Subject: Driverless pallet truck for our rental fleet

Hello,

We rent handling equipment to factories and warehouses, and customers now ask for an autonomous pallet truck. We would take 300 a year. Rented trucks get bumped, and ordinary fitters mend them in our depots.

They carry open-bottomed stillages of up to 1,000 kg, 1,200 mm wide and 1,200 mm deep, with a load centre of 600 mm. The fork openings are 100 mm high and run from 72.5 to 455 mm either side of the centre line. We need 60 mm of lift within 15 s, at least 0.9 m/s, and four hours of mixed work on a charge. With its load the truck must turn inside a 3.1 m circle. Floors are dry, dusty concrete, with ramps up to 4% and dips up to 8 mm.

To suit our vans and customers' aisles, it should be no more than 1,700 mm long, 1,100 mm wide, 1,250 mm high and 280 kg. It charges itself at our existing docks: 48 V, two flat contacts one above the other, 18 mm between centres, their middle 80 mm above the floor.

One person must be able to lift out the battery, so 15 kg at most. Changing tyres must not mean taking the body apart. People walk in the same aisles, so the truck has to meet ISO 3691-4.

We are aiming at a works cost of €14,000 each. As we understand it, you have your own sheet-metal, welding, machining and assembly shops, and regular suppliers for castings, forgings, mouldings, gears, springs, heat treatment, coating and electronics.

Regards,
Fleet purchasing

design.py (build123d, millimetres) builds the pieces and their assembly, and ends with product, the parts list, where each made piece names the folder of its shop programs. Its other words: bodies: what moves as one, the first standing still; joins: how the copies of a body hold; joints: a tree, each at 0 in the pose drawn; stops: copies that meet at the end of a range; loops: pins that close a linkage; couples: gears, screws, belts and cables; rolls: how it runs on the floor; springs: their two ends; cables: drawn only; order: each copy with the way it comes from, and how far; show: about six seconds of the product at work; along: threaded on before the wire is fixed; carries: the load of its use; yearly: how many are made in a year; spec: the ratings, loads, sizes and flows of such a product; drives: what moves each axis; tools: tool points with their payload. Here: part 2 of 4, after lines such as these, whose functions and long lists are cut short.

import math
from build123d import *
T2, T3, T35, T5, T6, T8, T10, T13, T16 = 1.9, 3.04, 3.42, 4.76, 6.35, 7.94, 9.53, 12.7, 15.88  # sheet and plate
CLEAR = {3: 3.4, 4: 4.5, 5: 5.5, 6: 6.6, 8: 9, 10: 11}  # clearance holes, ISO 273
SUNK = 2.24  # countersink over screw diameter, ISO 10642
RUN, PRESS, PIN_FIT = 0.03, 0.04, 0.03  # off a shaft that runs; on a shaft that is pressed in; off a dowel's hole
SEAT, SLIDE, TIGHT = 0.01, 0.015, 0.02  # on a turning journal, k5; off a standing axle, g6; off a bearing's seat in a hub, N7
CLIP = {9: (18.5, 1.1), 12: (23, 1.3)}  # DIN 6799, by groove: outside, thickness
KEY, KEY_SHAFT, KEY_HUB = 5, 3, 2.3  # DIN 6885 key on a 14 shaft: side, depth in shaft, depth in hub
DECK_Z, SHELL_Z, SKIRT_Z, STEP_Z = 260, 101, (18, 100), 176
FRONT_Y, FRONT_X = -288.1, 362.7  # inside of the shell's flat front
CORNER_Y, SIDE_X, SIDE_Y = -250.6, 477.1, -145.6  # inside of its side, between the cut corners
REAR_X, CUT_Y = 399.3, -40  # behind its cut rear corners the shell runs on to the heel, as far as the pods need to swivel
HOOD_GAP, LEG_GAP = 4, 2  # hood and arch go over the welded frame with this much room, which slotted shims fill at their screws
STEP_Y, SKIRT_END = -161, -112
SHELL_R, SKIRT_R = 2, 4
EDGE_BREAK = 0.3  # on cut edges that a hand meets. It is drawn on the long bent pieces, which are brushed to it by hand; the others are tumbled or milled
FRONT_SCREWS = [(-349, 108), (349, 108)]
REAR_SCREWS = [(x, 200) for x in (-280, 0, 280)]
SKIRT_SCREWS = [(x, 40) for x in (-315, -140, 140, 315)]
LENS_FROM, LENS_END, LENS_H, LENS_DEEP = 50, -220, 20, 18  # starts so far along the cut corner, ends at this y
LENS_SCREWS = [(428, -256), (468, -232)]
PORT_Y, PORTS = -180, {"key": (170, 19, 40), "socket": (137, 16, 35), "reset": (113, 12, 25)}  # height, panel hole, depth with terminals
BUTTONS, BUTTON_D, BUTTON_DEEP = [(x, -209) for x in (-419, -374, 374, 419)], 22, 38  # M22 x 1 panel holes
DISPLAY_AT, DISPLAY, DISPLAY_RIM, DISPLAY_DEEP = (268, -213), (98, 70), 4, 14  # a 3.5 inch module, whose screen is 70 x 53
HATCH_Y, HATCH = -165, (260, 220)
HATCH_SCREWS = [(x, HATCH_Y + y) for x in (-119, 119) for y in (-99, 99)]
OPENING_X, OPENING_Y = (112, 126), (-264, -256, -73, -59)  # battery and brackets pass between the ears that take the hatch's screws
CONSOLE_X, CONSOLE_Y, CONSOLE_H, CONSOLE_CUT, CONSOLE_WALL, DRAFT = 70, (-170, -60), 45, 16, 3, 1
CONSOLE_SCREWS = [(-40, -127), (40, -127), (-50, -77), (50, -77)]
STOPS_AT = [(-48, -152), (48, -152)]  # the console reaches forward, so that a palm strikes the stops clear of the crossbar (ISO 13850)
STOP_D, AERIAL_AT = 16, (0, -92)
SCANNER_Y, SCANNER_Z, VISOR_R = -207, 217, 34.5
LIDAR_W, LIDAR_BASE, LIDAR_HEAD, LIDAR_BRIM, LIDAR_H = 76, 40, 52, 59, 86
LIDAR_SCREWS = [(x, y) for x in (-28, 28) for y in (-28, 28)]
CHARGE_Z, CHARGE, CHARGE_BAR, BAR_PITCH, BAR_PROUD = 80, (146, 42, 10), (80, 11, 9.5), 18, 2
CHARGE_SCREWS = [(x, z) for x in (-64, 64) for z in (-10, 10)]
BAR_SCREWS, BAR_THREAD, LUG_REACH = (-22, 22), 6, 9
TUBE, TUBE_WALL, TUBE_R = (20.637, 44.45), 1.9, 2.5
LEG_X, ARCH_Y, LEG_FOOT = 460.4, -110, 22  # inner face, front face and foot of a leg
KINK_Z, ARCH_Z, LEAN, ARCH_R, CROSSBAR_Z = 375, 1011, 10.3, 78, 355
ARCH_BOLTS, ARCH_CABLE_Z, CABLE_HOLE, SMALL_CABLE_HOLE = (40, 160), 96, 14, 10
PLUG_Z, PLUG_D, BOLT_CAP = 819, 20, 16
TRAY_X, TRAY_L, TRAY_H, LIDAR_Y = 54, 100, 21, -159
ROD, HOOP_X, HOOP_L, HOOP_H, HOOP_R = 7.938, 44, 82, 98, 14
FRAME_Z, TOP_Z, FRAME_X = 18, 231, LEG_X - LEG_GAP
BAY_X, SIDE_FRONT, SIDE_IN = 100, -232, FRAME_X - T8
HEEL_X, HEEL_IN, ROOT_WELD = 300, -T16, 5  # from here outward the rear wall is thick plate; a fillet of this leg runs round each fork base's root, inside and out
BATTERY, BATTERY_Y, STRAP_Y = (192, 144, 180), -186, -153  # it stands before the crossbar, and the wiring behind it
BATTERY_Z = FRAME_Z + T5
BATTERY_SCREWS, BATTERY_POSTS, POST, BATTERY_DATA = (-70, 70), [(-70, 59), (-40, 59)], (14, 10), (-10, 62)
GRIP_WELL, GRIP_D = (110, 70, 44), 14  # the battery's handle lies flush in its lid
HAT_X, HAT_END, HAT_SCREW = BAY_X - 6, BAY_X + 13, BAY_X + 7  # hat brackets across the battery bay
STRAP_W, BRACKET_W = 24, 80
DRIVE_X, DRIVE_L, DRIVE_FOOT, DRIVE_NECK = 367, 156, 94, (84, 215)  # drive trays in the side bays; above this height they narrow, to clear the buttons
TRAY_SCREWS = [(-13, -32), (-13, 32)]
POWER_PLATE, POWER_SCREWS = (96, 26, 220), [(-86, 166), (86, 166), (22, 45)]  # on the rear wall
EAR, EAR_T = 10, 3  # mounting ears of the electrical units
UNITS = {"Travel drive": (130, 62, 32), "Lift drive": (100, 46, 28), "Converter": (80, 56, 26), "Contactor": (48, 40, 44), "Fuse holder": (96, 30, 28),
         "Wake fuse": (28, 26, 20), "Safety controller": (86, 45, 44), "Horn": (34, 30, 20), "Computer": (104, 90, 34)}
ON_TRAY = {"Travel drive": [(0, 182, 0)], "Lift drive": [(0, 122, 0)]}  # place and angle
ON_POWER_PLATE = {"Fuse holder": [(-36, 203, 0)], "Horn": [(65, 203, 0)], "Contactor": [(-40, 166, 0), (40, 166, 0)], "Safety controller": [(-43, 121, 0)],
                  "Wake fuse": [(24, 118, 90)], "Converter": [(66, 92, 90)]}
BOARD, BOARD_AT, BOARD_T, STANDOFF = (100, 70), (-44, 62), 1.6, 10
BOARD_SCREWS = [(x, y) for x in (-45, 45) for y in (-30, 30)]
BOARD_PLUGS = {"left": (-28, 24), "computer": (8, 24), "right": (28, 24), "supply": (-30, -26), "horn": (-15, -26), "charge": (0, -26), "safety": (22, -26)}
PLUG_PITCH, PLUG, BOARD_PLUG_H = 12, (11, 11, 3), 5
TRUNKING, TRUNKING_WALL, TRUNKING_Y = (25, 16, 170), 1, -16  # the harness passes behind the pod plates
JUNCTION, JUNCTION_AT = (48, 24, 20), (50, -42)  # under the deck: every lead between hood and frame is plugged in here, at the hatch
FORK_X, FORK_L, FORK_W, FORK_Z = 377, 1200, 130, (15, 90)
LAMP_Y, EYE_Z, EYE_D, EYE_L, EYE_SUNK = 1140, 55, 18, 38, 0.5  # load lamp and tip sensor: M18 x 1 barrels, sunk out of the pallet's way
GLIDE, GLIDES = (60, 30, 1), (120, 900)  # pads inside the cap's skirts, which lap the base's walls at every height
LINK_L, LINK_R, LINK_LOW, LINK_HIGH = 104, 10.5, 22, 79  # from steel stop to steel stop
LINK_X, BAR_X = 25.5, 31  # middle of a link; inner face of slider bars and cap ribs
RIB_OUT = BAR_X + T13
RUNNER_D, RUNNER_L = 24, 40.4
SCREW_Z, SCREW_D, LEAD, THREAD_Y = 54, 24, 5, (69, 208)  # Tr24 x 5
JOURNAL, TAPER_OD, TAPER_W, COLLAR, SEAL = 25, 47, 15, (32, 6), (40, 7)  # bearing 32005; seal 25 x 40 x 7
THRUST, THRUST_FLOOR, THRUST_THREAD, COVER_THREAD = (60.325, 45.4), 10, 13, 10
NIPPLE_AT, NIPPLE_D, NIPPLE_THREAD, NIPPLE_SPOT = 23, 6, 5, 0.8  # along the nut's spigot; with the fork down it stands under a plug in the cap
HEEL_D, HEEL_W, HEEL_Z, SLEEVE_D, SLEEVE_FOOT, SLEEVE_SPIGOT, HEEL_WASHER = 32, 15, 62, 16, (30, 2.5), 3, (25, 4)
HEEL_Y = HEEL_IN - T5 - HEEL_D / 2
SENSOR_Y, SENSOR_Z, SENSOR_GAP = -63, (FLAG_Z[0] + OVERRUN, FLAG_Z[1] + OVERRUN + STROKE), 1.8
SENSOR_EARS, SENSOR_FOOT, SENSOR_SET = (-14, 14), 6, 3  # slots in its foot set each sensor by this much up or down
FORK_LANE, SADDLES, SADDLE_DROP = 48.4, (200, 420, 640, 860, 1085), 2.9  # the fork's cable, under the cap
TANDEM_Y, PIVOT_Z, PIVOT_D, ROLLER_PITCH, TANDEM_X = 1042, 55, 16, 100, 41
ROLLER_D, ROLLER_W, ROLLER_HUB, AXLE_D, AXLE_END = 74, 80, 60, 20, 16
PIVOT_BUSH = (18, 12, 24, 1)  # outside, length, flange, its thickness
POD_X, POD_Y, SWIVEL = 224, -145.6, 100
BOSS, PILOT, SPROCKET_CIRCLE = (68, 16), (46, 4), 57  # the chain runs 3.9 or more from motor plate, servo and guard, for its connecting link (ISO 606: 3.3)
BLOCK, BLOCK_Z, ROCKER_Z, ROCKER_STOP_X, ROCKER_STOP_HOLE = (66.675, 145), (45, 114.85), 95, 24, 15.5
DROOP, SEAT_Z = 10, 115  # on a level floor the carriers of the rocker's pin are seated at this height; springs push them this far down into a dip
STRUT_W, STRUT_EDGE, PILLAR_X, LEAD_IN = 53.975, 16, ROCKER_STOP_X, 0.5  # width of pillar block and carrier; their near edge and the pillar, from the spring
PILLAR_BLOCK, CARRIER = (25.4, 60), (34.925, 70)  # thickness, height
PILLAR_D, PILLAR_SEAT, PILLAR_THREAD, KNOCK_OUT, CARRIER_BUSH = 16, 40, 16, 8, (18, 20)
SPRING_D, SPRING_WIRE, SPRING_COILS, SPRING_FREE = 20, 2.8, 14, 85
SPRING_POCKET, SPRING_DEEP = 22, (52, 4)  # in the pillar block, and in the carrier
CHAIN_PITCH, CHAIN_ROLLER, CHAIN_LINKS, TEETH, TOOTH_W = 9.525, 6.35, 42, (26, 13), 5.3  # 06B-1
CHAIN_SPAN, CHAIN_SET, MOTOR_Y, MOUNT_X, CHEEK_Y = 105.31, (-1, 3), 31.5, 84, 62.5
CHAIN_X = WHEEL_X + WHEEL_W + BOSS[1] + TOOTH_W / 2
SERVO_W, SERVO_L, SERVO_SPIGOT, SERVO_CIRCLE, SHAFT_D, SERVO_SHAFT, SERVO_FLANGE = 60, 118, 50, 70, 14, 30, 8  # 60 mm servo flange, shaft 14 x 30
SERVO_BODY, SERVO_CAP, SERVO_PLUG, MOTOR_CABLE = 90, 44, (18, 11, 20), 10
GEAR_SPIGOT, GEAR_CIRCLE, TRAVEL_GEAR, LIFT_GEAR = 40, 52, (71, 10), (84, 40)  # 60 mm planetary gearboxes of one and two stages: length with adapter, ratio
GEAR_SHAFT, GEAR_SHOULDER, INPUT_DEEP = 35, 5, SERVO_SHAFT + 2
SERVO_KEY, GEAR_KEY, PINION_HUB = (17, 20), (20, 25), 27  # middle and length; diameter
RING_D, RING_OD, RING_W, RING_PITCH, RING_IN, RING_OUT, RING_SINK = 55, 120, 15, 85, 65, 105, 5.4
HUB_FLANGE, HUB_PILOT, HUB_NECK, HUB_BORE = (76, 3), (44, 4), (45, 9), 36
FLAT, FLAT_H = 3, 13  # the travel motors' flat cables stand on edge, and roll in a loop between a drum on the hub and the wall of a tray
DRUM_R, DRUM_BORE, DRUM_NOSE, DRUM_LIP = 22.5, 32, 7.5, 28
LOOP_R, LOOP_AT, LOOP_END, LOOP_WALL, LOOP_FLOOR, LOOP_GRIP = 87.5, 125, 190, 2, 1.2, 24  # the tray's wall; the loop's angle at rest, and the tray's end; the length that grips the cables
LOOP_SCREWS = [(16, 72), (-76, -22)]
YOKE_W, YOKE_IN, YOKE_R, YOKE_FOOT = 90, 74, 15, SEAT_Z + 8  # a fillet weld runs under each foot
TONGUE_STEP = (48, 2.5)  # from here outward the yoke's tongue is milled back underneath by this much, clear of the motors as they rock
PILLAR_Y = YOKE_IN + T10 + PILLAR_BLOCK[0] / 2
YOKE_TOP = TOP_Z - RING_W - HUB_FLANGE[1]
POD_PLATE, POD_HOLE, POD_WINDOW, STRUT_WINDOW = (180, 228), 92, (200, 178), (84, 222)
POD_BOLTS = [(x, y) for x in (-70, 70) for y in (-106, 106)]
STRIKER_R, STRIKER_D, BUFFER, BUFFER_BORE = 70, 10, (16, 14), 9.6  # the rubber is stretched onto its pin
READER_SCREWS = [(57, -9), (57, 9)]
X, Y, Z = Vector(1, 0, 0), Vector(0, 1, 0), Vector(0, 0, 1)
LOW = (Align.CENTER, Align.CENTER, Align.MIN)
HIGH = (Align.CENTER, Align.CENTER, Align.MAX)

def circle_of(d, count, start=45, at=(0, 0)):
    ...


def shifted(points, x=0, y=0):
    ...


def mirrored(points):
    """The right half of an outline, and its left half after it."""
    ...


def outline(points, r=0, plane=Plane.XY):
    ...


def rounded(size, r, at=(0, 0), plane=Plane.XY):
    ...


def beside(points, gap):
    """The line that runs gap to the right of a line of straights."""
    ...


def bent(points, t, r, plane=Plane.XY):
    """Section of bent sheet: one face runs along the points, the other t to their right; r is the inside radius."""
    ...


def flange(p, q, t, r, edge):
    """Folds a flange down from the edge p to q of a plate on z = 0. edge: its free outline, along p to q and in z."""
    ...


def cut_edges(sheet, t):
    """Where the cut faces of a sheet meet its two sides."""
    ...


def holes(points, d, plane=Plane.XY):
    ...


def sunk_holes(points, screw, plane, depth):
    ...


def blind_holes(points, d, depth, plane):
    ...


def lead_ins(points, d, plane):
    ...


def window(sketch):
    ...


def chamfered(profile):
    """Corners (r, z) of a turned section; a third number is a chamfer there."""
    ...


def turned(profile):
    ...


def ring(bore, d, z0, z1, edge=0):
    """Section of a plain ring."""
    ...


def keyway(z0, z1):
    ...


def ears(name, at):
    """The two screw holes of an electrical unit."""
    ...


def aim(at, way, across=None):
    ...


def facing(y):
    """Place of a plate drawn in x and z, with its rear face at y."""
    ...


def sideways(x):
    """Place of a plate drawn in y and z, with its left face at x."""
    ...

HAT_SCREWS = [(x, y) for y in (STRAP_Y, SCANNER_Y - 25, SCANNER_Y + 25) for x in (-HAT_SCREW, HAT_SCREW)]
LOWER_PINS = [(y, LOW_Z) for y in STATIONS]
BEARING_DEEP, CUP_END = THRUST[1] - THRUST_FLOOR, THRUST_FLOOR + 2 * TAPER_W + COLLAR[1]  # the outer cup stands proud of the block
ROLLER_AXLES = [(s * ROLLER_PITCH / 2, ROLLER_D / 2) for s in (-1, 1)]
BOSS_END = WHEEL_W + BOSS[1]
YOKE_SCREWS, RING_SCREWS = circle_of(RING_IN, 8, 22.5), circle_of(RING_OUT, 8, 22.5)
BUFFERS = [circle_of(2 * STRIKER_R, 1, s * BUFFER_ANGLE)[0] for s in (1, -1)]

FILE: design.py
def make_pod_yoke():
    under = YOKE_TOP - T10
    with BuildPart() as yoke:
        extrude(bent([(YOKE_IN, YOKE_FOOT), (YOKE_IN, under), (-YOKE_IN, under), (-YOKE_IN, YOKE_FOOT)], T10, YOKE_R, Plane.YZ), YOKE_W / 2, both=True)
        extrude(outline([(20, -24), (STRIKER_R + 12, -12), (STRIKER_R + 12, 12), (20, 24)], 6, Plane.XY.offset(under)), T10)  # carries the striker
        with Locations((TONGUE_STEP[0], 0, under)):
            Box(60, 60, TONGUE_STEP[1], align=(Align.MIN, Align.CENTER, Align.MIN), mode=Mode.SUBTRACT)
        chamfer(yoke.edges().filter_by(Axis.Y).group_by(Axis.Z)[0], 3)
        holes([(0, 0)], HUB_PILOT[0] + 0.3)
        sunk_holes(YOKE_SCREWS, 5, Plane((0, 0, under), X, -Z), T10)
        holes([(STRIKER_R, 0)], STRIKER_D - PIN_FIT)
    return yoke.part


def make_pillar_block():
    """It is welded to the outside of a yoke's leg. Its origin lies on the spring's axis, in the underside, on which the carrier seats."""
    under = Plane((0, 0, 0), X, -Z)
    with BuildPart() as block:
        with Locations((-STRUT_EDGE, 0)):
            Box(STRUT_W, *PILLAR_BLOCK, align=(Align.MIN, Align.CENTER, Align.MIN))
        holes([(PILLAR_X, 0)], KNOCK_OUT)
        for x, d, depth in ((PILLAR_X, PILLAR_D, PILLAR_SEAT), (0, SPRING_POCKET, SPRING_DEEP[0])):
            blind_holes([(x, 0)], d, depth, under)
            lead_ins([(x, 0)], d, under)
    return block.part


CARRIER_IN, CARRIER_PIN_Z, CARRIER_STOP_DEEP = PILLAR_Y - YOKE_IN, ROCKER_Z - SEAT_Z, 10


def make_pod_carrier():
    """It holds one end of the rocker's pin, and slides on a pillar. Its origin lies on the spring's axis, in the top; y points to the rocker."""
    inner, outer = Plane((0, CARRIER_IN, CARRIER_PIN_Z), X, Y), Plane((0, CARRIER_IN - CARRIER[0], CARRIER_PIN_Z), X, -Y)
    with BuildPart() as carrier:
        with Locations((-STRUT_EDGE, CARRIER_IN)):
            Box(STRUT_W, *CARRIER, align=(Align.MIN, Align.MAX, Align.MAX))
        holes([(PILLAR_X, 0)], CARRIER_BUSH[0])
        holes([(0, 0)], PIVOT_D, inner)
        blind_holes([(0, 0)], SPRING_POCKET, SPRING_DEEP[1], Plane.XY)
        blind_holes([(ROCKER_STOP_X, 0)], ROCKER_STOP_HOLE, CARRIER_STOP_DEEP, inner)
        lead_ins([(0, 0)], SPRING_POCKET, Plane.XY)
        for end in (Plane.XY, Plane((0, 0, -CARRIER[1]), X, -Z)):
            lead_ins([(PILLAR_X, 0)], CARRIER_BUSH[0], end)
        for side in (inner, outer):
            lead_ins([(0, 0)], PIVOT_D, side)
    return carrier.part


PILLAR_END, PILLAR_STEP = -CARRIER[1] - DROOP, 1


def pod_pillar(stock=0):
    """The pillar block's underside is z = 0; the pillar is pressed in above it, down to the floor of its seat."""
    run, tight = (PILLAR_D - RUN) / 2 + stock, (PILLAR_D + PIN_FIT) / 2 + stock
    return [(0, PILLAR_END), (run, PILLAR_END, 1 + stock), (run, PILLAR_STEP), (tight, PILLAR_STEP), (tight, PILLAR_SEAT, 1 + stock), (0, PILLAR_SEAT)]


def make_pod_pillar():
    with BuildPart() as pillar:
        turned(pod_pillar())
        blind_holes([(0, 0)], 8, PILLAR_THREAD, Plane((0, 0, PILLAR_END), X, -Z))
    return pillar.part


def make_pod_spring():
    with BuildPart() as spring:
        turned(ring(SPRING_D - 2 * SPRING_WIRE, SPRING_D, 0, sum(SPRING_DEEP)))
    return spring.part


HUB_TOP = HUB_FLANGE[1] + RING_W
SWIVEL_HUB = [(HUB_BORE / 2, -HUB_PILOT[1], 1), (HUB_PILOT[0] / 2, -HUB_PILOT[1], 0.5), (HUB_PILOT[0] / 2, 0), (HUB_FLANGE[0] / 2, 0), (HUB_FLANGE[0] / 2, HUB_FLANGE[1]),
              ((RING_D - RUN) / 2, HUB_FLANGE[1]), ((RING_D - RUN) / 2, HUB_TOP, 0.5), ((HUB_NECK[0] - 2 * RUN) / 2, HUB_TOP),
              ((HUB_NECK[0] - 2 * RUN) / 2, HUB_TOP + HUB_NECK[1], 0.5), (HUB_BORE / 2, HUB_TOP + HUB_NECK[1], 1.5)]


def make_swivel_hub():
    with BuildPart() as hub:
        turned(SWIVEL_HUB)
        holes(YOKE_SCREWS, CLEAR[5])
    return hub.part


def make_pod_plate():
    with BuildPart() as plate:
        extrude(rounded(POD_PLATE, 12), T10)
        holes([(0, 0)], POD_HOLE)
        holes(POD_BOLTS, CLEAR[6])
        holes(RING_SCREWS, 5)
        holes(BUFFERS, STRIKER_D - PIN_FIT)
        holes(READER_SCREWS, 3)
        holes(LOOP_SCREWS, 4)
    return plate.part


DRUM_EYE, LOOP_H = DRUM_R - DRUM_NOSE, LOOP_FLOOR + FLAT_H


def make_cable_drum():
    """The top of the hub is z = 0. Its stem lines the hub; the cables come up it, are folded once, and leave round the nose of a slit that grips them."""
    r, stem, floor, slit = HUB_BORE / 2 - 0.2, -HUB_PILOT[1] - HUB_TOP - HUB_NECK[1], T10 - HUB_NECK[1] + LOOP_FLOOR, DRUM_NOSE + 2 * FLAT
    with BuildPart() as drum:
        turned([(DRUM_BORE / 2, stem, 0.8), (r, stem, 0.5), (r, 0), (DRUM_LIP, 0), (DRUM_LIP, floor), (DRUM_R, floor), (DRUM_R, floor + FLAT_H, 0.5), (0, floor + FLAT_H),
                (0, floor), (DRUM_BORE / 2, floor)])
        with BuildSketch(Plane.XY.offset(floor)):
            with Locations((DRUM_EYE, 0)):
                Circle(slit)
                Circle(DRUM_NOSE, mode=Mode.SUBTRACT)
                Rectangle(slit, slit, align=(Align.MIN, Align.MAX), mode=Mode.INTERSECT)
            with Locations((DRUM_EYE, -DRUM_NOSE)):
                Rectangle(DRUM_EYE + FLAT_H / 2, 2 * FLAT, align=Align.MAX)
        extrude(amount=FLAT_H, mode=Mode.SUBTRACT)
    return drum.part


def make_cable_tray():
    """A sector about the swivel's axis, with the deck for its lid. The loop rolls along its wall, and the cables leave between two ribs that grip them."""
    rim, jaw = LOOP_R + LOOP_WALL, LOOP_R - 2 * FLAT
    floor = [(DRUM_LIP + 1.5, 0), (rim, 0), (rim, LOOP_H, 0.5), (LOOP_R, LOOP_H, 0.5), (LOOP_R, LOOP_FLOOR), (DRUM_LIP + 1.5, LOOP_FLOOR)]
    with BuildPart() as tray:
        revolve(outline(chamfered(floor), plane=Plane.YZ), Axis.Z, LOOP_END - 90)
        extrude(outline([(0, DRUM_LIP + 1.5), (LOOP_GRIP, 64), (LOOP_GRIP, rim), (0, rim)]), LOOP_FLOOR)
        for y in (LOOP_R, jaw - LOOP_WALL):
            with Locations((0, y)):
                Box(LOOP_GRIP, LOOP_WALL, LOOP_H, align=Align.MIN)
        for at in LOOP_SCREWS:
            extrude(rounded((14, 24 if at[1] < 0 else 14), 4, at), 3)
        holes(LOOP_SCREWS, CLEAR[4])
    return tray.part


# ---- Hood, skirt and what they carry
INSIDE = [(FRONT_X, FRONT_Y), (SIDE_X, CORNER_Y), (SIDE_X, SIDE_Y), (REAR_X, CUT_Y), (REAR_X, HOOD_GAP)]
CORNER_WAY = (Vector(INSIDE[1]) - Vector(INSIDE[0])).normalized()
PANEL_TOP = DECK_Z - T3
CLINCH_HOLE = 5.4


def on_corner(along):
    p = Vector(INSIDE[0]) + CORNER_WAY * along
    return (p.X, p.Y)


def make_deck():
    """Thicker than the hood's sides: it bears a person's step."""
    (ear, wide), (front, fore, aft, rear) = OPENING_X, OPENING_Y
    with BuildPart() as deck:
        extrude(outline(mirrored(beside([(0, FRONT_Y), *INSIDE, (0, HOOD_GAP)], T2)[1:-1]), SHELL_R + T2), T3)
        window(outline(mirrored([(ear, front), (ear, fore), (wide, fore), (wide, aft), (ear, aft), (ear, rear)]), 3))
        window(rounded([s - 2 * DISPLAY_RIM + 0.6 for s in DISPLAY], 2, DISPLAY_AT))
        holes(BUTTONS, BUTTON_D + 0.3)
        holes(HATCH_SCREWS, CLINCH_HOLE)
    return deck.part


def make_front_panel():
    with BuildPart() as panel:
        extrude(outline(mirrored([(FRONT_X, SHELL_Z), (FRONT_X, PANEL_TOP)])), T2)
        holes(FRONT_SCREWS, CLEAR[5])
    return panel.part


def make_rear_panel():
    with BuildPart() as panel:
        extrude(outline(mirrored([(REAR_X, STEP_Z), (REAR_X, PANEL_TOP)])), T2)
        holes(REAR_SCREWS, CLEAR[5])
    return panel.part


def corner_panel(edge):
    with BuildPart() as panel:
        extrude(bent(INSIDE, T2, SHELL_R, Plane.XY.offset(SHELL_Z)), PANEL_TOP - SHELL_Z)
        window(outline([(STEP_Y, 0), (20, 0), (20, STEP_Z), (STEP_Y, STEP_Z)], plane=Plane.YZ))
        if edge:  # on the outside; the inside is welded
            inside = extrude(outline(mirrored(beside(INSIDE, T2 / 2))), DECK_Z, mode=Mode.PRIVATE)
            chamfer([e for e in cut_edges(panel, T2) if not inside.is_inside(e.center())], edge)
    return panel.part


def make_right_panel(edge=EDGE_BREAK):
    with BuildPart() as panel:
        add(corner_panel(edge))
        for z, d, _ in PORTS.values():
            blind_holes([(PORT_Y, z)], d + 0.3, T2, Plane.YZ.offset(SIDE_X + T2))
    return panel.part


def make_left_panel(edge=EDGE_BREAK):
    with BuildPart() as panel:
        add(mirror(corner_panel(edge), Plane.YZ, mode=Mode.PRIVATE))
    return panel.part


def make_skirt(edge=EDGE_BREAK):
    notch = [on_corner(LENS_FROM - 0.5), INSIDE[1], (SIDE_X, LENS_END + 0.5)]
    notch = beside(notch, 8) + beside(notch, -8)[::-1]
    half = INSIDE[:2] + [(x, SKIRT_END - T35) for x in (SIDE_X, LEG_X)]  # each end is folded in, and bears on the side plate when it is knocked
    with BuildPart() as skirt:
        extrude(bent([(-x, y) for x, y in reversed(half)] + half, T35, SKIRT_R, Plane.XY.offset(SKIRT_Z[0])), SKIRT_Z[1] - SKIRT_Z[0])
        for s in (1, -1):
            extrude(outline([(s * x, y) for x, y in notch], plane=Plane.XY.offset(SHELL_Z - LENS_H - 0.5)), 30, mode=Mode.SUBTRACT)
        window(rounded((CHARGE[0] + 1, CHARGE[1] + 21), 3, (0, CHARGE_Z + 10), Plane.XZ))
        if edge:
            chamfer(cut_edges(skirt, T35), edge)
        sunk_holes(SKIRT_SCREWS, 4, Plane.XZ.offset(T35 - FRONT_Y), T35)
    return skirt.part


LENS_LINE = [on_corner(LENS_FROM), INSIDE[1], (SIDE_X, LENS_END)]


def make_corner_lens():
    with BuildPart() as lens:
        extrude(outline(beside(LENS_LINE, T35) + beside(LENS_LINE, T35 - LENS_DEEP)[::-1]), LENS_H)
        fillet(lens.edges().filter_by(Axis.Z).sort_by_distance((SIDE_X + T35, CORNER_Y - T35, 0))[0], SKIRT_R + T35)
        holes(LENS_SCREWS, CLEAR[4])
    return lens.part


def make_hatch():
    with BuildPart() as hatch:
        extrude(rounded(HATCH, 4, (0, HATCH_Y)), T3)
        window(visor_plan(2, -102))  # it slides forward off the scanner, to come out from under the arch's crossbar
        window(rounded((110, 34), 8, (0, -102)))  # the console's leads
        holes(HATCH_SCREWS + CONSOLE_SCREWS, CLEAR[4])
    return hatch.part


def console_plan(inset):
    x, front, rear = CONSOLE_X - inset, CONSOLE_Y[0] + inset, CONSOLE_Y[1] - inset
    return outline(mirrored([(x - CONSOLE_CUT, front), (x, front + CONSOLE_CUT), (x, rear)]), 8 - inset)


def visor_plan(inset, end):
    r = VISOR_R - inset
    with BuildSketch() as plan:
        with Locations((0, SCANNER_Y)):
            Circle(r)
            Rectangle(2 * r, end - SCANNER_Y, align=(Align.CENTER, Align.MIN))
    return plan.sketch


def console_hull(inset=0):
    """The console, and the visor that guards the scanner's head, as one solid with its draft; inset: the room inside it."""
    with BuildPart() as hull:
        extrude(console_plan(inset), CONSOLE_H - inset, taper=DRAFT)
        extrude(visor_plan(inset, CONSOLE_Y[0] + 10), CONSOLE_H - inset, taper=DRAFT)
        fillet(hull.edges().group_by(Axis.Z)[-1], 1 if inset else 2)
    return hull.part


VISOR_RIM = CONSOLE_H - CONSOLE_WALL - 1.5
VISOR_EDGE = [(CONSOLE_Y[0] - 1, 0), (SCANNER_Y + 22, VISOR_RIM)]  # y and z of the cheeks' slanted front edge


def scanner_view(front):
    """What is open under the visor, as far forward as this y."""
    return outline([(front, 0), *VISOR_EDGE, (front, VISOR_RIM)], plane=Plane.YZ)


def make_console():
    under = CONSOLE_H - CONSOLE_WALL
    with BuildPart() as console:
        add(console_hull())
        add(console_hull(CONSOLE_WALL), mode=Mode.SUBTRACT)
        window(scanner_view(SCANNER_Y - 40))
        with Locations(*CONSOLE_SCREWS):
            Cone(4.5, 5, under + 1, align=LOW)
            Cone(2.5, 2.1, under, align=LOW, mode=Mode.SUBTRACT)
            Cylinder(2.5, 7, align=LOW, mode=Mode.SUBTRACT)
        holes(STOPS_AT + [AERIAL_AT], STOP_D + 0.4)
    return console.part


BAR_ROWS = (BAR_PITCH / 2, -BAR_PITCH / 2)
BAR_FLOOR, BAR_R = CHARGE[2] + BAR_PROUD - CHARGE_BAR[2], 3.5


def bar_pocket(z):
    return rounded((CHARGE_BAR[0] + 0.3, CHARGE_BAR[1] + 0.3), BAR_R, (0, z), Plane.XY.offset(BAR_FLOOR))


def lug_window(z):
    return rounded((LUG_REACH + 12, 10.6), BAR_R, (LUG_REACH / 2 - 1, z))


def make_charging_block():
    with BuildPart() as block:
        extrude(rounded(CHARGE, 4), CHARGE[2])
        for z in BAR_ROWS:
            extrude(bar_pocket(z), CHARGE[2], mode=Mode.SUBTRACT)
            window(lug_window(z))
            holes([(x, z) for x in BAR_SCREWS], CLEAR[4])
        sunk_holes(CHARGE_SCREWS, 5, Plane.XY.offset(CHARGE[2]), CHARGE[2])
    return block.part


def make_charging_bar():
    """Its back is z = 0."""
    with BuildPart() as bar:
        extrude(rounded(CHARGE_BAR, BAR_R), -CHARGE_BAR[2])
        blind_holes([(x, 0) for x in BAR_SCREWS], 4, BAR_THREAD, Plane.XY)
        blind_holes([(0, 0)], 5, BAR_THREAD, Plane.XY)
    return bar.part


# ---- Arch
LEG_MID, TOP_MID = LEG_X + TUBE[0] / 2, ARCH_Z - TUBE[0] / 2
ARCH_LINE = mirrored([(LEG_MID, LEG_FOOT), (LEG_MID, KINK_Z), (LEG_MID - (TOP_MID - KINK_Z) * math.tan(math.radians(LEAN)), TOP_MID)])
PLUG_WAY = Vector(math.cos(math.radians(LEAN)), 0, math.sin(math.radians(LEAN)))
PLUG_AT = Vector(LEG_MID - (PLUG_Z - KINK_Z) * math.tan(math.radians(LEAN)), 0, PLUG_Z) + PLUG_WAY * TUBE[0] / 2
LIDAR_CABLE_Z = TOP_MID - 1
HOOP_LINE = mirrored([(HOOP_L / 2, 0), (HOOP_L / 2, HOOP_H)])


def tube_section(plane):
    with BuildSketch(plane) as section:
        RectangleRounded(*TUBE, TUBE_R)
        RectangleRounded(TUBE[0] - 2 * TUBE_WALL, TUBE[1] - 2 * TUBE_WALL, TUBE_R - TUBE_WALL, mode=Mode.SUBTRACT)
    return section.sketch


def make_arch():
    with BuildPart() as arch:
        with BuildLine(Plane.XZ) as path:
            FilletPolyline(*ARCH_LINE, radius=ARCH_R)
        sweep(tube_section(Plane((LEG_MID, 0, LEG_FOOT))), path.wire())
        holes([(0, z) for z in ARCH_BOLTS], CLEAR[8], Plane.YZ)
        for s in (1, -1):  # the bolts go in through the outer walls, and clamp the inner ones
            blind_holes([(z, 0) for z in ARCH_BOLTS], BOLT_CAP, 4, Plane((s * (LEG_X + TUBE[0]), 0, 0), Z, s * X))
        blind_holes([(0, 0)], CABLE_HOLE, 4, Plane((LEG_X, 0, ARCH_CABLE_Z), Z, -X))
        blind_holes([(0, LIDAR_CABLE_Z)], SMALL_CABLE_HOLE, 4, Plane.XZ.offset(TUBE[1] / 2))
        blind_holes([(0, 0)], PLUG_D, 4, Plane(PLUG_AT, Y, PLUG_WAY))
    return arch.part


def make_crossbar():
    with BuildPart() as bar:
        extrude(tube_section(Plane.XY), LEG_X, both=True)
    return bar.part


def make_lidar_tray():
    """Its origin lies under the top, below the lidar's axis."""
    x, front, rear, depth = TRAY_X - 2 * T3, ARCH_Y - TRAY_L + 2 * T3 - LIDAR_Y, ARCH_Y - LIDAR_Y, T3 - TRAY_H
    a, b, c, d = (-x, front), (x, front), (x, rear), (-x, rear)
    drop, lap, side = -T3 - 1.5, T3 - 0.5, rear - front
    with BuildPart() as tray:
        extrude(outline([a, b, c, d]), T3)
        flange(a, b, T3, T3, [(0, drop), (-lap - T3, drop), (-lap - T3, depth), (2 * x + lap + T3, depth), (2 * x + lap + T3, drop), (2 * x, drop)])
        flange(b, c, T3, T3, [(0, drop), (-lap, drop), (-lap, depth), (side, depth)])
        flange(d, a, T3, T3, [(0, depth), (side + lap, depth), (side + lap, drop), (side, drop)])
        holes(LIDAR_SCREWS, CLEAR[4])
        holes([(0, 10)], 20)
    return tray.part


def make_cage_hoop():
    with BuildPart() as hoop:
        with BuildLine(Plane.YZ) as path:
            FilletPolyline(*HOOP_LINE, radius=HOOP_R)
        with BuildSketch():
            with Locations((0, HOOP_L / 2)):
                Circle(ROD / 2)
        sweep(path=path.wire())
    return hoop.part


def make_cage_roof():
    with BuildPart() as roof:
        extrude(rounded((2 * HOOP_X - ROD, HOOP_L - 2 * HOOP_R), 2), T3)
    return roof.part


# ---- Brackets and board
def hat(floor, width):
    """A strip that hangs across the battery bay, with the underside of its floor at that height."""
    half = [(HAT_X, floor + T3), (HAT_X, TOP_Z + T3), (HAT_END, TOP_Z + T3)]
    extrude(bent([(-x, z) for x, z in reversed(half)] + half, T3, T3, Plane.XZ), width / 2, both=True)


STRAP_Z, PLUG_LEAD = BATTERY_Z + BATTERY[2], 17


def make_battery_strap():
    with BuildPart() as strap:
        hat(STRAP_Z, STRAP_W)
        holes(shifted(HAT_SCREWS[:2], 0, -STRAP_Y), CLEAR[5], Plane.XY.offset(TOP_Z))
        holes([(x, 0) for x in BATTERY_SCREWS], CLEAR[6], Plane.XY.offset(STRAP_Z))
    return strap.part

def make_scanner_bracket():
    with BuildPart() as bracket:
        hat(SCANNER_Z - T3, BRACKET_W)
        holes(shifted(HAT_SCREWS[2:], 0, -SCANNER_Y), CLEAR[5])
        holes(LIDAR_SCREWS, CLEAR[4])
    return bracket.part


TRAY_NUTS = [p for name, places in ON_TRAY.items() for at in places for p in ears(name, at)]
POWER_TAPS = [p for name, places in ON_POWER_PLATE.items() for at in places for p in ears(name, at)]
STANDOFFS, STANDOFF_HOLE = shifted(BOARD_SCREWS, *BOARD_AT), 4.2


def make_drive_tray():
    with BuildPart() as tray:
        extrude(bent([(0, DRIVE_FOOT), (0, TOP_Z), (-21, TOP_Z)], T3, T3, Plane.XZ), DRIVE_L / 2, both=True)
        for s in (1, -1):
            with Locations((0, s * (DRIVE_NECK[0] + DRIVE_L) / 2, DRIVE_NECK[1])):
                Box(60, DRIVE_L, 30, align=LOW, mode=Mode.SUBTRACT)
        holes(TRAY_SCREWS, CLEAR[5], Plane.XY.offset(TOP_Z))
        blind_holes(TRAY_NUTS, CLINCH_HOLE, T3, Plane.YZ.offset(T3))
    return tray.part


def make_power_plate():
    with BuildPart() as plate:
        extrude(outline(mirrored([(POWER_PLATE[0], POWER_PLATE[1]), (POWER_PLATE[0], POWER_PLATE[2])]), 4), T6)
        holes(POWER_SCREWS, CLEAR[5])
        holes(POWER_TAPS, 4)
        holes(STANDOFFS, STANDOFF_HOLE)
    return plate.part


def make_control_board():
    with BuildPart() as board:
        Box(*BOARD, BOARD_T, align=LOW)
        holes(BOARD_SCREWS, 3.2)
    return board.part


# ---- Bought: standard parts
def socket(d, top, depth):
    with BuildSketch(Plane.XY.offset(top)) as key:
        RegularPolygon(d / 2, 6, major_radius=False)
    extrude(key.sketch, -depth, mode=Mode.SUBTRACT)


def make_screw(standard):
    kind, size = standard.split(" M")
    d, length = map(int, size.split("x"))
    tip = [(0, -length), (d / 2, -length, min(0.12 * d, 0.6))]
    with BuildPart() as screw:
        if kind == "ISO4762":
            r = {3: 5.5, 4: 7, 5: 8.5, 6: 10, 8: 13}[d] / 2
            turned(tip + [(d / 2, 0), (r, 0), (r, d, d / 10), (0, d)])
            socket({3: 2.5, 4: 3, 5: 4, 6: 5, 8: 6}[d], d, 0.55 * d)
        elif kind == "ISO7380":
            r, h = {3: 5.7, 4: 7.6, 5: 9.5, 6: 10.5, 8: 14, 10: 17.5}[d] / 2, 0.55 * d
            turned(tip + [(d / 2, 0), (r, 0), (r, 0.15 * h), (0.9 * r, 0.4 * h), (0.7 * r, 0.74 * h), (0.42 * r, h), (0, h)])
            socket({3: 2, 4: 2.5, 5: 3, 6: 4, 8: 5, 10: 6}[d], h, 0.6 * h)
        else:
            turned(tip + [(d / 2, -(SUNK - 1) * d / 2), (SUNK * d / 2, 0), (0, 0)])
            socket({3: 2, 4: 2.5, 5: 3, 6: 4, 8: 5}[d], 0, 0.4 * d)
    return screw.part


def make_round(profile):
    with BuildPart() as part:
        turned(profile)
    return part.part


def make_dowel(d, length):
    return make_round([(0, 0), (d / 2, 0, d / 10), (d / 2, length, d / 10), (0, length)])


def make_slotted_shim(size, t):
    """The screw stands at its origin, and the slot opens toward x."""
    width, length, slot = size
    with BuildPart() as shim:
        extrude(rounded((length, width), 2, (width / 2 - length / 2, 0)), t)
        with BuildSketch():
            SlotCenterPoint((width / 2, 0), (0, 0), slot)
        extrude(amount=t, mode=Mode.SUBTRACT)
    return shim.part


def make_grease_nipple():
    """The hexagon's underside is z = 0."""
    with BuildPart() as nipple:
        with BuildSketch():
            RegularPolygon(3.5, 6, major_radius=False)
        extrude(amount=3)
        turned([(0, -NIPPLE_THREAD), (NIPPLE_D / 2, -NIPPLE_THREAD, 0.6), (NIPPLE_D / 2, 3), (2.45, 4.4), (2.45, 5.8), (3.25, 6.8), (3.25, 7.9), (1.6, 10.5), (0, 10.5)])
        blind_holes([(0, 0)], 2.5, NIPPLE_THREAD + 3, Plane.XY.offset(3))
    return nipple.part


def make_screw_plug(d, length):
    with BuildPart() as plug:
        turned([(0, -length), (d / 2, -length, 0.5), (d / 2, 0, 0.5), (0, 0)])
        socket(2 * (d // 4), 0, 0.7 * length)
    return plug.part


def make_clinch_nut():
    return make_round([(2, -0.9), (CLINCH_HOLE / 2, -0.9), (CLINCH_HOLE / 2, 0), (3.95, 0), (3.95, 2), (2, 2)])


def make_clip(groove):
    d, t = CLIP[groove]
    with BuildPart() as clip:
        turned(ring(groove, d, 0, t))
        window(outline([(0, -0.42 * groove), (0.3 * groove, -0.42 * groove), (d / 2, -0.3 * d), (d / 2, 0.3 * d), (0.3 * groove, 0.42 * groove), (0, 0.42 * groove)]))
    return clip.part


def make_key(length):
    with BuildPart() as key:
        with BuildSketch():
            SlotOverall(length, KEY)
        extrude(amount=KEY)
    return key.part


def make_inner_ring(size):
    return make_round(ring(size[0], size[3], 0, size[2], 0.3))


def make_outer_ring(size):
    return make_round(ring(size[3] + 0.6, size[1], 0, size[2], 0.3))


def make_pivot_bush():
    """The flange's underside is z = 0."""
    d, length, rim, t = PIVOT_BUSH
    return make_round([(PIVOT_D / 2, t - length), (d / 2, t - length, 0.3), (d / 2, 0), (rim / 2, 0), (rim / 2, t), (PIVOT_D / 2, t)])


def make_taper_cup():
    return make_round([(18.5, 0), (TAPER_OD / 2, 0, 0.6), (TAPER_OD / 2, 11.5), (21.3, 11.5)])


def make_taper_cone():
    """With its rollers and cage. It is as wide as the whole bearing: its small end lies flush with the cup's back."""
    return make_round([(JOURNAL / 2, 0, 0.6), (18.4, 0), (21.25, 11.5), (20.5, 13), (17, 13), (17, TAPER_W), (JOURNAL / 2, TAPER_W, 0.6)])


def make_shaft_seal():
    return make_round([(JOURNAL / 2, 2), (14.5, 1), (14.5, 5.5), (18.5, 5.5), (18.5, 0), (SEAL[0] / 2, 0), (SEAL[0] / 2, SEAL[1], 0.5), (13.2, SEAL[1])])


def make_slewing_outer_ring():
    """Its counterbores look down."""
    p, h, c = RING_PITCH / 2 + 0.25, 4.2, RING_W / 2
    with BuildPart() as outer:
        turned([(p, 0), (RING_OD / 2, 0, 0.7), (RING_OD / 2, RING_W, 0.7), (p, RING_W), (p, c + h), (p + h, c), (p, c - h)])
        holes(RING_SCREWS, CLEAR[5])
        blind_holes(RING_SCREWS, 9.5, RING_SINK, Plane.XY.offset(RING_SINK))
    return outer.part


def make_slewing_inner_ring():
    p, h, c = RING_PITCH / 2, 4.2, RING_W / 2
    with BuildPart() as inner:
        turned([(RING_D / 2, 0, 0.7), (p - 0.25, 0), (p - 0.25, c - h), (p, c - h), (p + h, c), (p, c + h), (p - 0.25, c + h), (p - 0.25, RING_W), (RING_D / 2, RING_W, 0.7)])
        holes(YOKE_SCREWS, 5)
    return inner.part


# ---- Bought: drives
SERVO_SOCKET = Plane((SERVO_PLUG[0] - SERVO_W / 2, (SERVO_W - SERVO_PLUG[1]) / 2, -SERVO_BODY - SERVO_PLUG[2] / 2), Z, -X)


def servo_flange(z):
    return rounded((SERVO_W, SERVO_W), 5, plane=Plane.XY.offset(z))


def make_servo_case():
    """The flange is z = 0; behind it lie the windings, the brake and the encoder's cap."""
    with BuildPart() as case:
        extrude(servo_flange(0), -SERVO_BODY)
        with Locations(*[(1.1 * x, 1.1 * y, -SERVO_FLANGE) for x, y in circle_of(SERVO_CIRCLE, 4)]):
            Box(15, 15, SERVO_BODY, align=HIGH, mode=Mode.SUBTRACT)
        Cylinder((SERVO_SPIGOT - RUN) / 2, 3, align=LOW)
        turned([(0, -SERVO_L), (SERVO_CAP / 2, -SERVO_L, 4), (SERVO_CAP / 2, -SERVO_BODY), (0, -SERVO_BODY)])
        with Locations((0, SERVO_W / 2 - 1, -SERVO_BODY)):  # socket for power, brake and encoder
            Box(SERVO_W - 2 * SERVO_PLUG[0], 14, SERVO_PLUG[2], align=(Align.CENTER, Align.MAX, Align.MAX))
        blind_holes([(0, 0)], 7, 8, SERVO_SOCKET)
        holes(circle_of(SERVO_CIRCLE, 4), CLEAR[5])
        revolve(outline([(0, -100), (4.05, -100), (4.05, -83), (19, -83), (19, -77), (7.05, -77), (7.05, -63), (15.5, -63), (15.5, -17), (7.05, -17), (7.05, 3), (0, 3)], plane=Plane.XZ), Axis.Z, mode=Mode.SUBTRACT)
    return case.part


def make_servo_plug():
    """It lies behind a corner of the servo's case, and the cable runs along that corner."""
    with BuildPart() as plug:
        Box(*SERVO_PLUG[::-1], align=LOW)
        turned([(0, -7.5), (3.5, -7.5, 0.5), (3.5, 0), (0, 0)])
    return plug.part


def make_servo_rotor():
    r = SHAFT_D / 2
    with BuildPart() as rotor:
        turned([(0, -99), (4, -99), (4, -82.8), (18.5, -82.8), (18.5, -77.2), (r, -77.2), (r, -62.8), (15, -62.8), (15, -17.2), (r, -17.2), (r, SERVO_SHAFT, 0.5), (0, SERVO_SHAFT)])
        key_seat(*SERVO_KEY)
    return rotor.part


def key_seat(middle, length):
    with BuildSketch(Plane((SHAFT_D / 2 - KEY_SHAFT, 0, middle), Z, X)) as seat:
        SlotOverall(length, KEY)
    extrude(seat.sketch, KEY, mode=Mode.SUBTRACT)


def make_gearbox(length, circle):
    """The mounting face is z = 0, round or, for the larger bolt circle, square; the servo's flange lies at -length."""
    with BuildPart() as case:
        extrude(servo_flange(-length), 12)
        if circle > GEAR_CIRCLE:
            extrude(servo_flange(0), -10)
        turned([(0, -length), (29, -length), (29, 0), ((GEAR_SPIGOT - RUN) / 2, 0), ((GEAR_SPIGOT - RUN) / 2, 4, 0.5), (0, 4)])
        blind_holes(circle_of(SERVO_CIRCLE, 4), 5, 12, Plane.XY.offset(12 - length))
        room = [(0, -length), (SERVO_SPIGOT / 2, -length), (SERVO_SPIGOT / 2, 3.5 - length), (12.05, 3.5 - length), (12.05, INPUT_DEEP + 2 - length), (20.5, INPUT_DEEP + 2 - length),
                (20.5, -7.9), (8.55, -7.9), (8.55, 4), (0, 4)]
        revolve(outline(room, plane=Plane.XZ), Axis.Z, mode=Mode.SUBTRACT)
        blind_holes(circle_of(circle, 4), 5, 10, Plane.XY)
    return case.part


def make_gearbox_input():
    """The keyed hub and sun wheel; the servo's flange is z = 0."""
    with BuildPart() as hub:
        turned([(SHAFT_D / 2, 4), (12, 4), (12, INPUT_DEEP + 2.2), (16, INPUT_DEEP + 2.2), (16, INPUT_DEEP + 7.5), (0, INPUT_DEEP + 7.5), (0, INPUT_DEEP), (SHAFT_D / 2, INPUT_DEEP)])
        keyway(4, INPUT_DEEP)
    return hub.part


def gearbox_output(length):
    back, r = INPUT_DEEP + 8 - length, SHAFT_D / 2 - SEAT
    turned([(0, back), (20, back), (20, -8), (8.5, -8), (8.5, GEAR_SHOULDER), (r, GEAR_SHOULDER), (r, GEAR_SHAFT - 0.3, 0.5), (0, GEAR_SHAFT - 0.3)])
    key_seat(*GEAR_KEY)


def make_travel_output():
    with BuildPart() as shaft:
        gearbox_output(TRAVEL_GEAR[0])
        blind_holes([(0, 0)], 5, 12, Plane.XY.offset(GEAR_SHAFT))
    return shaft.part


def make_lift_output():
    with BuildPart() as shaft:
        gearbox_output(LIFT_GEAR[0])
    return shaft.part


def pitch_radius(teeth):
    return CHAIN_PITCH / 2 / math.sin(math.pi / teeth)


def chain_pins():
    """The chain's pins, clockwise from the top of the wheel's sprocket; the pinion lies along x."""
    r1, r2 = map(pitch_radius, TEETH)
    a = math.asin((r1 - r2) / CHAIN_SPAN)
    run, wrap, pins = CHAIN_SPAN * math.cos(a) / CHAIN_PITCH, TEETH[1] * (0.5 - a / math.pi), []
    for s in range(CHAIN_LINKS):
        if s < run:
            pins.append(Vector(math.sin(a), math.cos(a)) * r1 + Vector(math.cos(a), -math.sin(a)) * s * CHAIN_PITCH)
        elif s < run + wrap:
            pins.append(X * CHAIN_SPAN + (Y * r2).rotate(Axis.Z, -math.degrees(a) - (s - run) * 360 / TEETH[1]))
        elif s < 2 * run + wrap:
            pins.append(X * CHAIN_SPAN + Vector(math.sin(a), -math.cos(a)) * r2 - Vector(math.cos(a), math.sin(a)) * (s - run - wrap) * CHAIN_PITCH)
        else:
            pins.append((-Y * r1).rotate(Axis.Z, math.degrees(a) - (s - 2 * run - wrap) * 360 / TEETH[0]))
    return pins


def make_chain():
    pins = chain_pins()
    links = [Location((p + q) / 2, (0, 0, math.degrees(math.atan2(q.Y - p.Y, q.X - p.X)))) for p, q in zip(pins, pins[1:] + pins[:1])]
    with BuildPart() as chain:
        with Locations(*pins):
            Cylinder(CHAIN_ROLLER / 2, 5.72)
            Cylinder(1.64, 13.5)
        for first, inside, t in ((0, 2.86, 1.4), (1, 4.4, 1.05)):
            with BuildSketch(Plane.XY.offset(inside), Plane.XY.offset(-inside - t)):
                with Locations(*links[first::2]):
                    SlotCenterToCenter(CHAIN_PITCH, 8.26)
            extrude(amount=t)
    return chain.part


def toothed_plate(teeth, middle):
    r, seat = pitch_radius(teeth), 0.505 * CHAIN_ROLLER
    with BuildSketch(Plane.XY.offset(middle)) as plate:
        Circle(r + 2)
        with PolarLocations(r, teeth):
            Circle(seat, mode=Mode.SUBTRACT)
            Polygon((-0.45 * seat, -0.89 * seat), (3, -1.6 * seat), (3, 1.6 * seat), (-0.45 * seat, 0.89 * seat), align=None, mode=Mode.SUBTRACT)
    extrude(plate.sketch, TOOTH_W / 2, both=True)


def make_wheel_sprocket():
    with BuildPart() as sprocket:
        toothed_plate(TEETH[0], BOSS_END + TOOTH_W / 2)
        holes([(0, 0)], PILOT[0])
        holes(circle_of(SPROCKET_CIRCLE, 4), CLEAR[5])
    return sprocket.part


def make_pinion():
    with BuildPart() as pinion:
        toothed_plate(TEETH[1], CHAIN_X - MOUNT_X + T6)
        turned([(0, GEAR_SHOULDER), (PINION_HUB / 2, GEAR_SHOULDER, 0.5), (PINION_HUB / 2, GEAR_SHAFT, 0.5), (0, GEAR_SHAFT)])
        holes([(0, 0)], SHAFT_D)
        keyway(GEAR_SHOULDER, GEAR_SHAFT)
    return pinion.part


# ---- Bought: sensors, controls and electrical units
def make_encoder_reader():
    with BuildPart() as reader:
        extrude(outline([(29.5, 1), (29.5, T10 - 1), (36, T10 + 4), (63, T10 + 4), (63, T10), (42, T10), (42, 1)], plane=Plane.XZ), 14, both=True)
        sunk_holes(READER_SCREWS, 3, Plane.XY.offset(T10 + 4), 4)
    return reader.part


def make_limit_sensor():
    """Its face looks along z, at the flag."""
    with BuildPart() as sensor:
        Box(12, 2 * (SENSOR_EARS[1] + SENSOR_SET + 4), SENSOR_FOOT, align=LOW)
        Box(12, 12, SIDE_IN - FORK_X - RIB_OUT - SENSOR_GAP, align=LOW)
        with BuildSketch():
            with Locations(*[(0, e) for e in SENSOR_EARS]):
                SlotCenterToCenter(2 * SENSOR_SET, CLEAR[3], rotation=90)
        extrude(amount=SENSOR_FOOT, mode=Mode.SUBTRACT)
    return sensor.part


def make_lidar_housing():
    with BuildPart() as lidar:
        extrude(rounded((LIDAR_W, LIDAR_W), 12), LIDAR_BASE - 13)
        fillet(lidar.edges().filter_by(Plane.XY), 2.5)
        extrude(rounded((LIDAR_W - 6, LIDAR_W - 6), 16), LIDAR_BASE)
        fillet(lidar.edges().group_by(Axis.Z)[-1], 4)
        r = LIDAR_HEAD / 2
        turned([(0, LIDAR_BASE), (r + 2, LIDAR_BASE), (r + 2, LIDAR_BASE + 4), (r - 8, LIDAR_BASE + 4), (r - 8, LIDAR_H - 8), (r, LIDAR_H - 8), (LIDAR_BRIM / 2, LIDAR_H - 5),
                (LIDAR_BRIM / 2, LIDAR_H, 2), (0, LIDAR_H)])
        blind_holes(LIDAR_SCREWS, 4, 8, Plane.XY.offset(8))
    return lidar.part


def make_lidar_window():
    return make_round(ring(LIDAR_HEAD - 4, LIDAR_HEAD, LIDAR_BASE + 4, LIDAR_H - 8))


def make_fitting(d, rim, proud, deep, face=0):
    """A round panel fitting: the panel's front is z = 0; face: the sunk circle of its button, lens or keyway."""
    front = [(face / 2, proud), (face / 2, proud - 0.5), (0, proud - 0.5)] if face else [(0, proud)]
    return make_round([(0, -deep), (d / 2, -deep, 0.5), (d / 2, 0), (rim / 2, 0), (rim / 2, proud, min(0.4 * proud, 1)), *front])


def make_barrel():
    """A threaded lamp or sensor without a rim; its face is z = 0."""
    return make_round([(0, -EYE_L), (EYE_D / 2, -EYE_L, 0.5), (EYE_D / 2, 0, 0.5), (0, 0)])


def make_hole_plug(hole):
    """The head's underside is z = 0; six fingers wedge behind the wall."""
    r = hole / 2
    with BuildPart() as plug:
        turned([(0, 0), (r - 1.2, 0), (r - 1.2, -9), (r - 0.55, -9), (r + 0.4, -3.8), (r - 0.05, -TUBE_WALL), (r - 0.05, 0), (r + 2, 0), (r + 2, 1.5, 0.3), (0, 1.5)])
        with Locations((0, 0, -0.8)), PolarLocations(r, 6):
            Box(r, 1.8, 9, align=HIGH, mode=Mode.SUBTRACT)
    return plug.part


def make_ring_lug():
    with BuildPart() as lug:
        extrude(rounded((LUG_REACH + 8, 10), 4, (LUG_REACH / 2 - 1, 0)), 1)
        with Locations((LUG_REACH, 0)):
            Cylinder(2.8, 12, align=LOW)
        holes([(0, 0)], 5.3)
    return lug.part


def make_cable_saddle():
    """Its pad is z = 0."""
    with BuildPart() as saddle:
        Box(8, 16, 0.8, align=HIGH)
        with Locations(aim((0, 0, -SADDLE_DROP), Y)):
            Cylinder(SADDLE_DROP - 0.1, 6)
            Cylinder(2.05, 16, mode=Mode.SUBTRACT)
    return saddle.part


def make_trunking():
    width, height, length = TRUNKING
    with BuildPart() as trunking:
        with BuildSketch(Plane.YZ):
            Rectangle(width, height, align=(Align.CENTER, Align.MIN))
            offset(amount=-TRUNKING_WALL, mode=Mode.SUBTRACT)
        extrude(amount=length / 2, both=True)
    return trunking.part


def make_cable_bush(hole, wall):
    """The flange's underside is z = 0; a lip catches behind the wall."""
    r, bore = hole / 2, hole / 2 - 1.3
    return make_round([(bore, -wall - 2), (r - 0.3, -wall - 2), (r + 0.5, -wall - 0.4), (r + 0.5, -wall), (r, -wall), (r, 0), (r + 1.5, 0), (r + 1.5, 1.2, 0.4), (bore, 1.2, 0.6)])


def make_panel_nut(d):
    with BuildPart() as nut:
        with BuildSketch():
            RegularPolygon(d / 2 + 1.5, 6, major_radius=False)
            Circle(d / 2, mode=Mode.SUBTRACT)
        extrude(amount=-3)
    return nut.part


def make_stop_body():
    with BuildPart() as body:
        turned([(0, -20), (STOP_D / 2, -20), (STOP_D / 2, 0), (10, 0), (10, 5, 1), (6.7, 5), (6.7, 0), (0, 0)])
        with Locations((0, 0, -20)):
            Box(10, 10, 14, align=HIGH)  # two contacts
    return body.part


def make_stop_head():
    with BuildPart() as head:
        turned([(0, 4.2), (6.6, 4.2), (6.6, 13), (15, 13, 1.5), (15, 27), (0, 27)])
        fillet(head.edges().group_by(Axis.Z)[-1], 6)
    return head.part


def make_aerial():
    with BuildPart() as aerial:
        turned([(0, -12), (STOP_D / 2, -12), (STOP_D / 2, 0), (17, 0), (16, 26), (0, 26)])
        fillet(aerial.edges().group_by(Axis.Z)[-1], 9)
    return aerial.part


def make_display():
    with BuildPart() as display:
        extrude(rounded(DISPLAY, 3), 1.5)
        extrude(rounded([s - 2 * DISPLAY_RIM for s in DISPLAY], 2), -DISPLAY_DEEP)
    return display.part


def make_strip(length, width, t):
    with BuildPart() as strip:
        Box(length, width, t, align=LOW)
    return strip.part


def sockets(name):
    """The floors of a unit's sockets: two rows on its face, and on the long units one on the upper side. The fuse block's face is its lid."""
    if name == "Control board":
        return spots(BOARD_PLUGS.values(), BOARD_T + BOARD_PLUG_H)
    length, width, height = UNITS.get(name, JUNCTION)
    count = length // PLUG_PITCH
    row = [PLUG_PITCH * (k - (count - 1) / 2) for k in range(count)]
    face, side = spots([(x, y) for x in row for y in (-6, 6)], height - PLUG[2]), [aim((x, width / 2 - PLUG[2], height / 2), Y) for x in row]
    return side if name in ("Fuse holder", "Hood junction") else face + side * (length > 100)


def make_unit(name):
    """An electrical unit on two ears, with cooling ribs and keyed sockets."""
    length, width, height = UNITS[name]
    with BuildPart() as unit:
        extrude(rounded((length + 2 * EAR, width), 3), EAR_T)
        extrude(rounded((length, width), 2), height)
        if width > 45:
            with Locations(*[(0, s * y, height) for s in (1, -1) for y in range(16, width // 2 - 3, 6)]):
                Box(length + 1, 3, 5, align=HIGH, mode=Mode.SUBTRACT)
        with Locations(*sockets(name)):
            Box(*PLUG, align=LOW, mode=Mode.SUBTRACT)
        holes(ears(name, (0, 0, 0)), CLEAR[4])
    return unit.part


def make_hood_junction():
    with BuildPart() as junction:
        extrude(rounded(JUNCTION, 0.5), JUNCTION[2])
        with Locations(*sockets("Hood junction")):
            Box(*PLUG, align=LOW, mode=Mode.SUBTRACT)
    return junction.part


def make_battery():
    """Its poles are round posts."""
    lid = Plane.XY.offset(BATTERY[2])
    with BuildPart() as battery:
        extrude(rounded(BATTERY, 6), BATTERY[2])
        extrude(rounded(GRIP_WELL, 8, plane=lid), -GRIP_WELL[2], mode=Mode.SUBTRACT)
        with Locations(aim((0, 0, BATTERY[2] - GRIP_D / 2 - 1), X)):
            Cylinder(GRIP_D / 2, GRIP_WELL[0])
        with Locations(*spots(BATTERY_POSTS, BATTERY[2])):
            Cylinder(POST[0] / 2, POST[1], align=LOW)
        with Locations(*spots([BATTERY_DATA], BATTERY[2])):
            Box(*PLUG, align=HIGH, mode=Mode.SUBTRACT)
        blind_holes([(x, STRAP_Y - BATTERY_Y) for x in BATTERY_SCREWS], 6, 10, lid)
    return battery.part


def make_battery_plug():
    """The cable leaves along x."""
    with BuildPart() as plug:
        turned([(0, 0), (11, 0), (11, 22, 2), (0, 22)])
        with Locations(aim((0, 0, PLUG_LEAD), X)):
            Cylinder(4.5, 20, align=LOW)
        blind_holes([(0, 0)], POST[0], POST[1], Plane.XY.offset(POST[1]))
    return plug.part


# ---- Where every copy stands
def each(frames, *places):
    return [frame * place for frame in frames for place in places]


def spots(points, z=0):
    return [Pos(p[0], p[1], z) for p in points]


def both_sides(x, points, way=1):
    """Places on both sides of a fork, at (y, z) points, looking outward or inward."""
    return [aim((s * x, y, z), s * way * X, Z) for y, z in points for s in (1, -1)]


def pair(x, t):
    return [sideways(x), sideways(-x - t)]


FLIP, UP = Rot(180, 0, 0), Pos(0, 0, 0)
FORKS = [Pos(s * FORK_X, 0, 0) for s in (1, -1)]
PODS = [Pos(s * POD_X, POD_Y, 0) for s in (1, -1)]
HALVES = each(PODS, UP, Rot(0, 0, 180))
SWIVELS = [PODS[0], PODS[1] * Rot(0, 0, 180)]  # the left one is the right one, turned half round
POD_TOPS = each(SWIVELS, Pos(0, 0, TOP_Z + T10))
STRUTS = each(HALVES, Pos(0, -PILLAR_Y, SEAT_Z))
PILLARS = each(STRUTS, Pos(PILLAR_X, 0))
PILLAR_ENDS = each(PILLARS, Pos(0, 0, PILLAR_END) * FLIP)
SPINDLES = each(FORKS, aim((0, 0, SCREW_Z), Y, Z))
THRUSTS, HEEL_FACES = each(FORKS, aim((0, 0, SCREW_Z), Y, -X)), each(FORKS, facing(HEEL_IN))
THRUST_SEATS = each(THRUSTS, Pos(0, 0, THRUST_FLOOR), Pos(0, 0, CUP_END) * FLIP)
LIFT_GEARS = each(SPINDLES, Pos(0, 0, HEEL_IN - T5))
LIFT_SERVOS = [fork * aim((0, HEEL_IN - T5 - LIFT_GEAR[0], SCREW_Z), Y, across) for fork, across in zip(FORKS, (-X, -Z))]  # both plugs look up and outward
LINKS = each(FORKS, *[sideways(s * LINK_X - T10 / 2) * Pos(y, z) * Rot(0, 0, LINK_LOW) for y, z in LOWER_PINS for s in (1, -1)])
RUNNERS = each(FORKS, *[sideways(-RUNNER_L / 2) * Pos(y, z) for y, z in LOWER_PINS])
HEELS = each(FORKS, *both_sides(RIB_OUT, [(HEEL_Y, HEEL_Z)]))
ROLLERS = each(FORKS, *[sideways(-ROLLER_W / 2) * Pos(TANDEM_Y + y, z) for y, z in ROLLER_AXLES])
GLIDE_PLACES = each(FORKS, *[aim((s * (FORK_W / 2 - T5), y, FORK_Z[0] + GLIDE[1] / 2), -s * X) for y in GLIDES for s in (1, -1)])
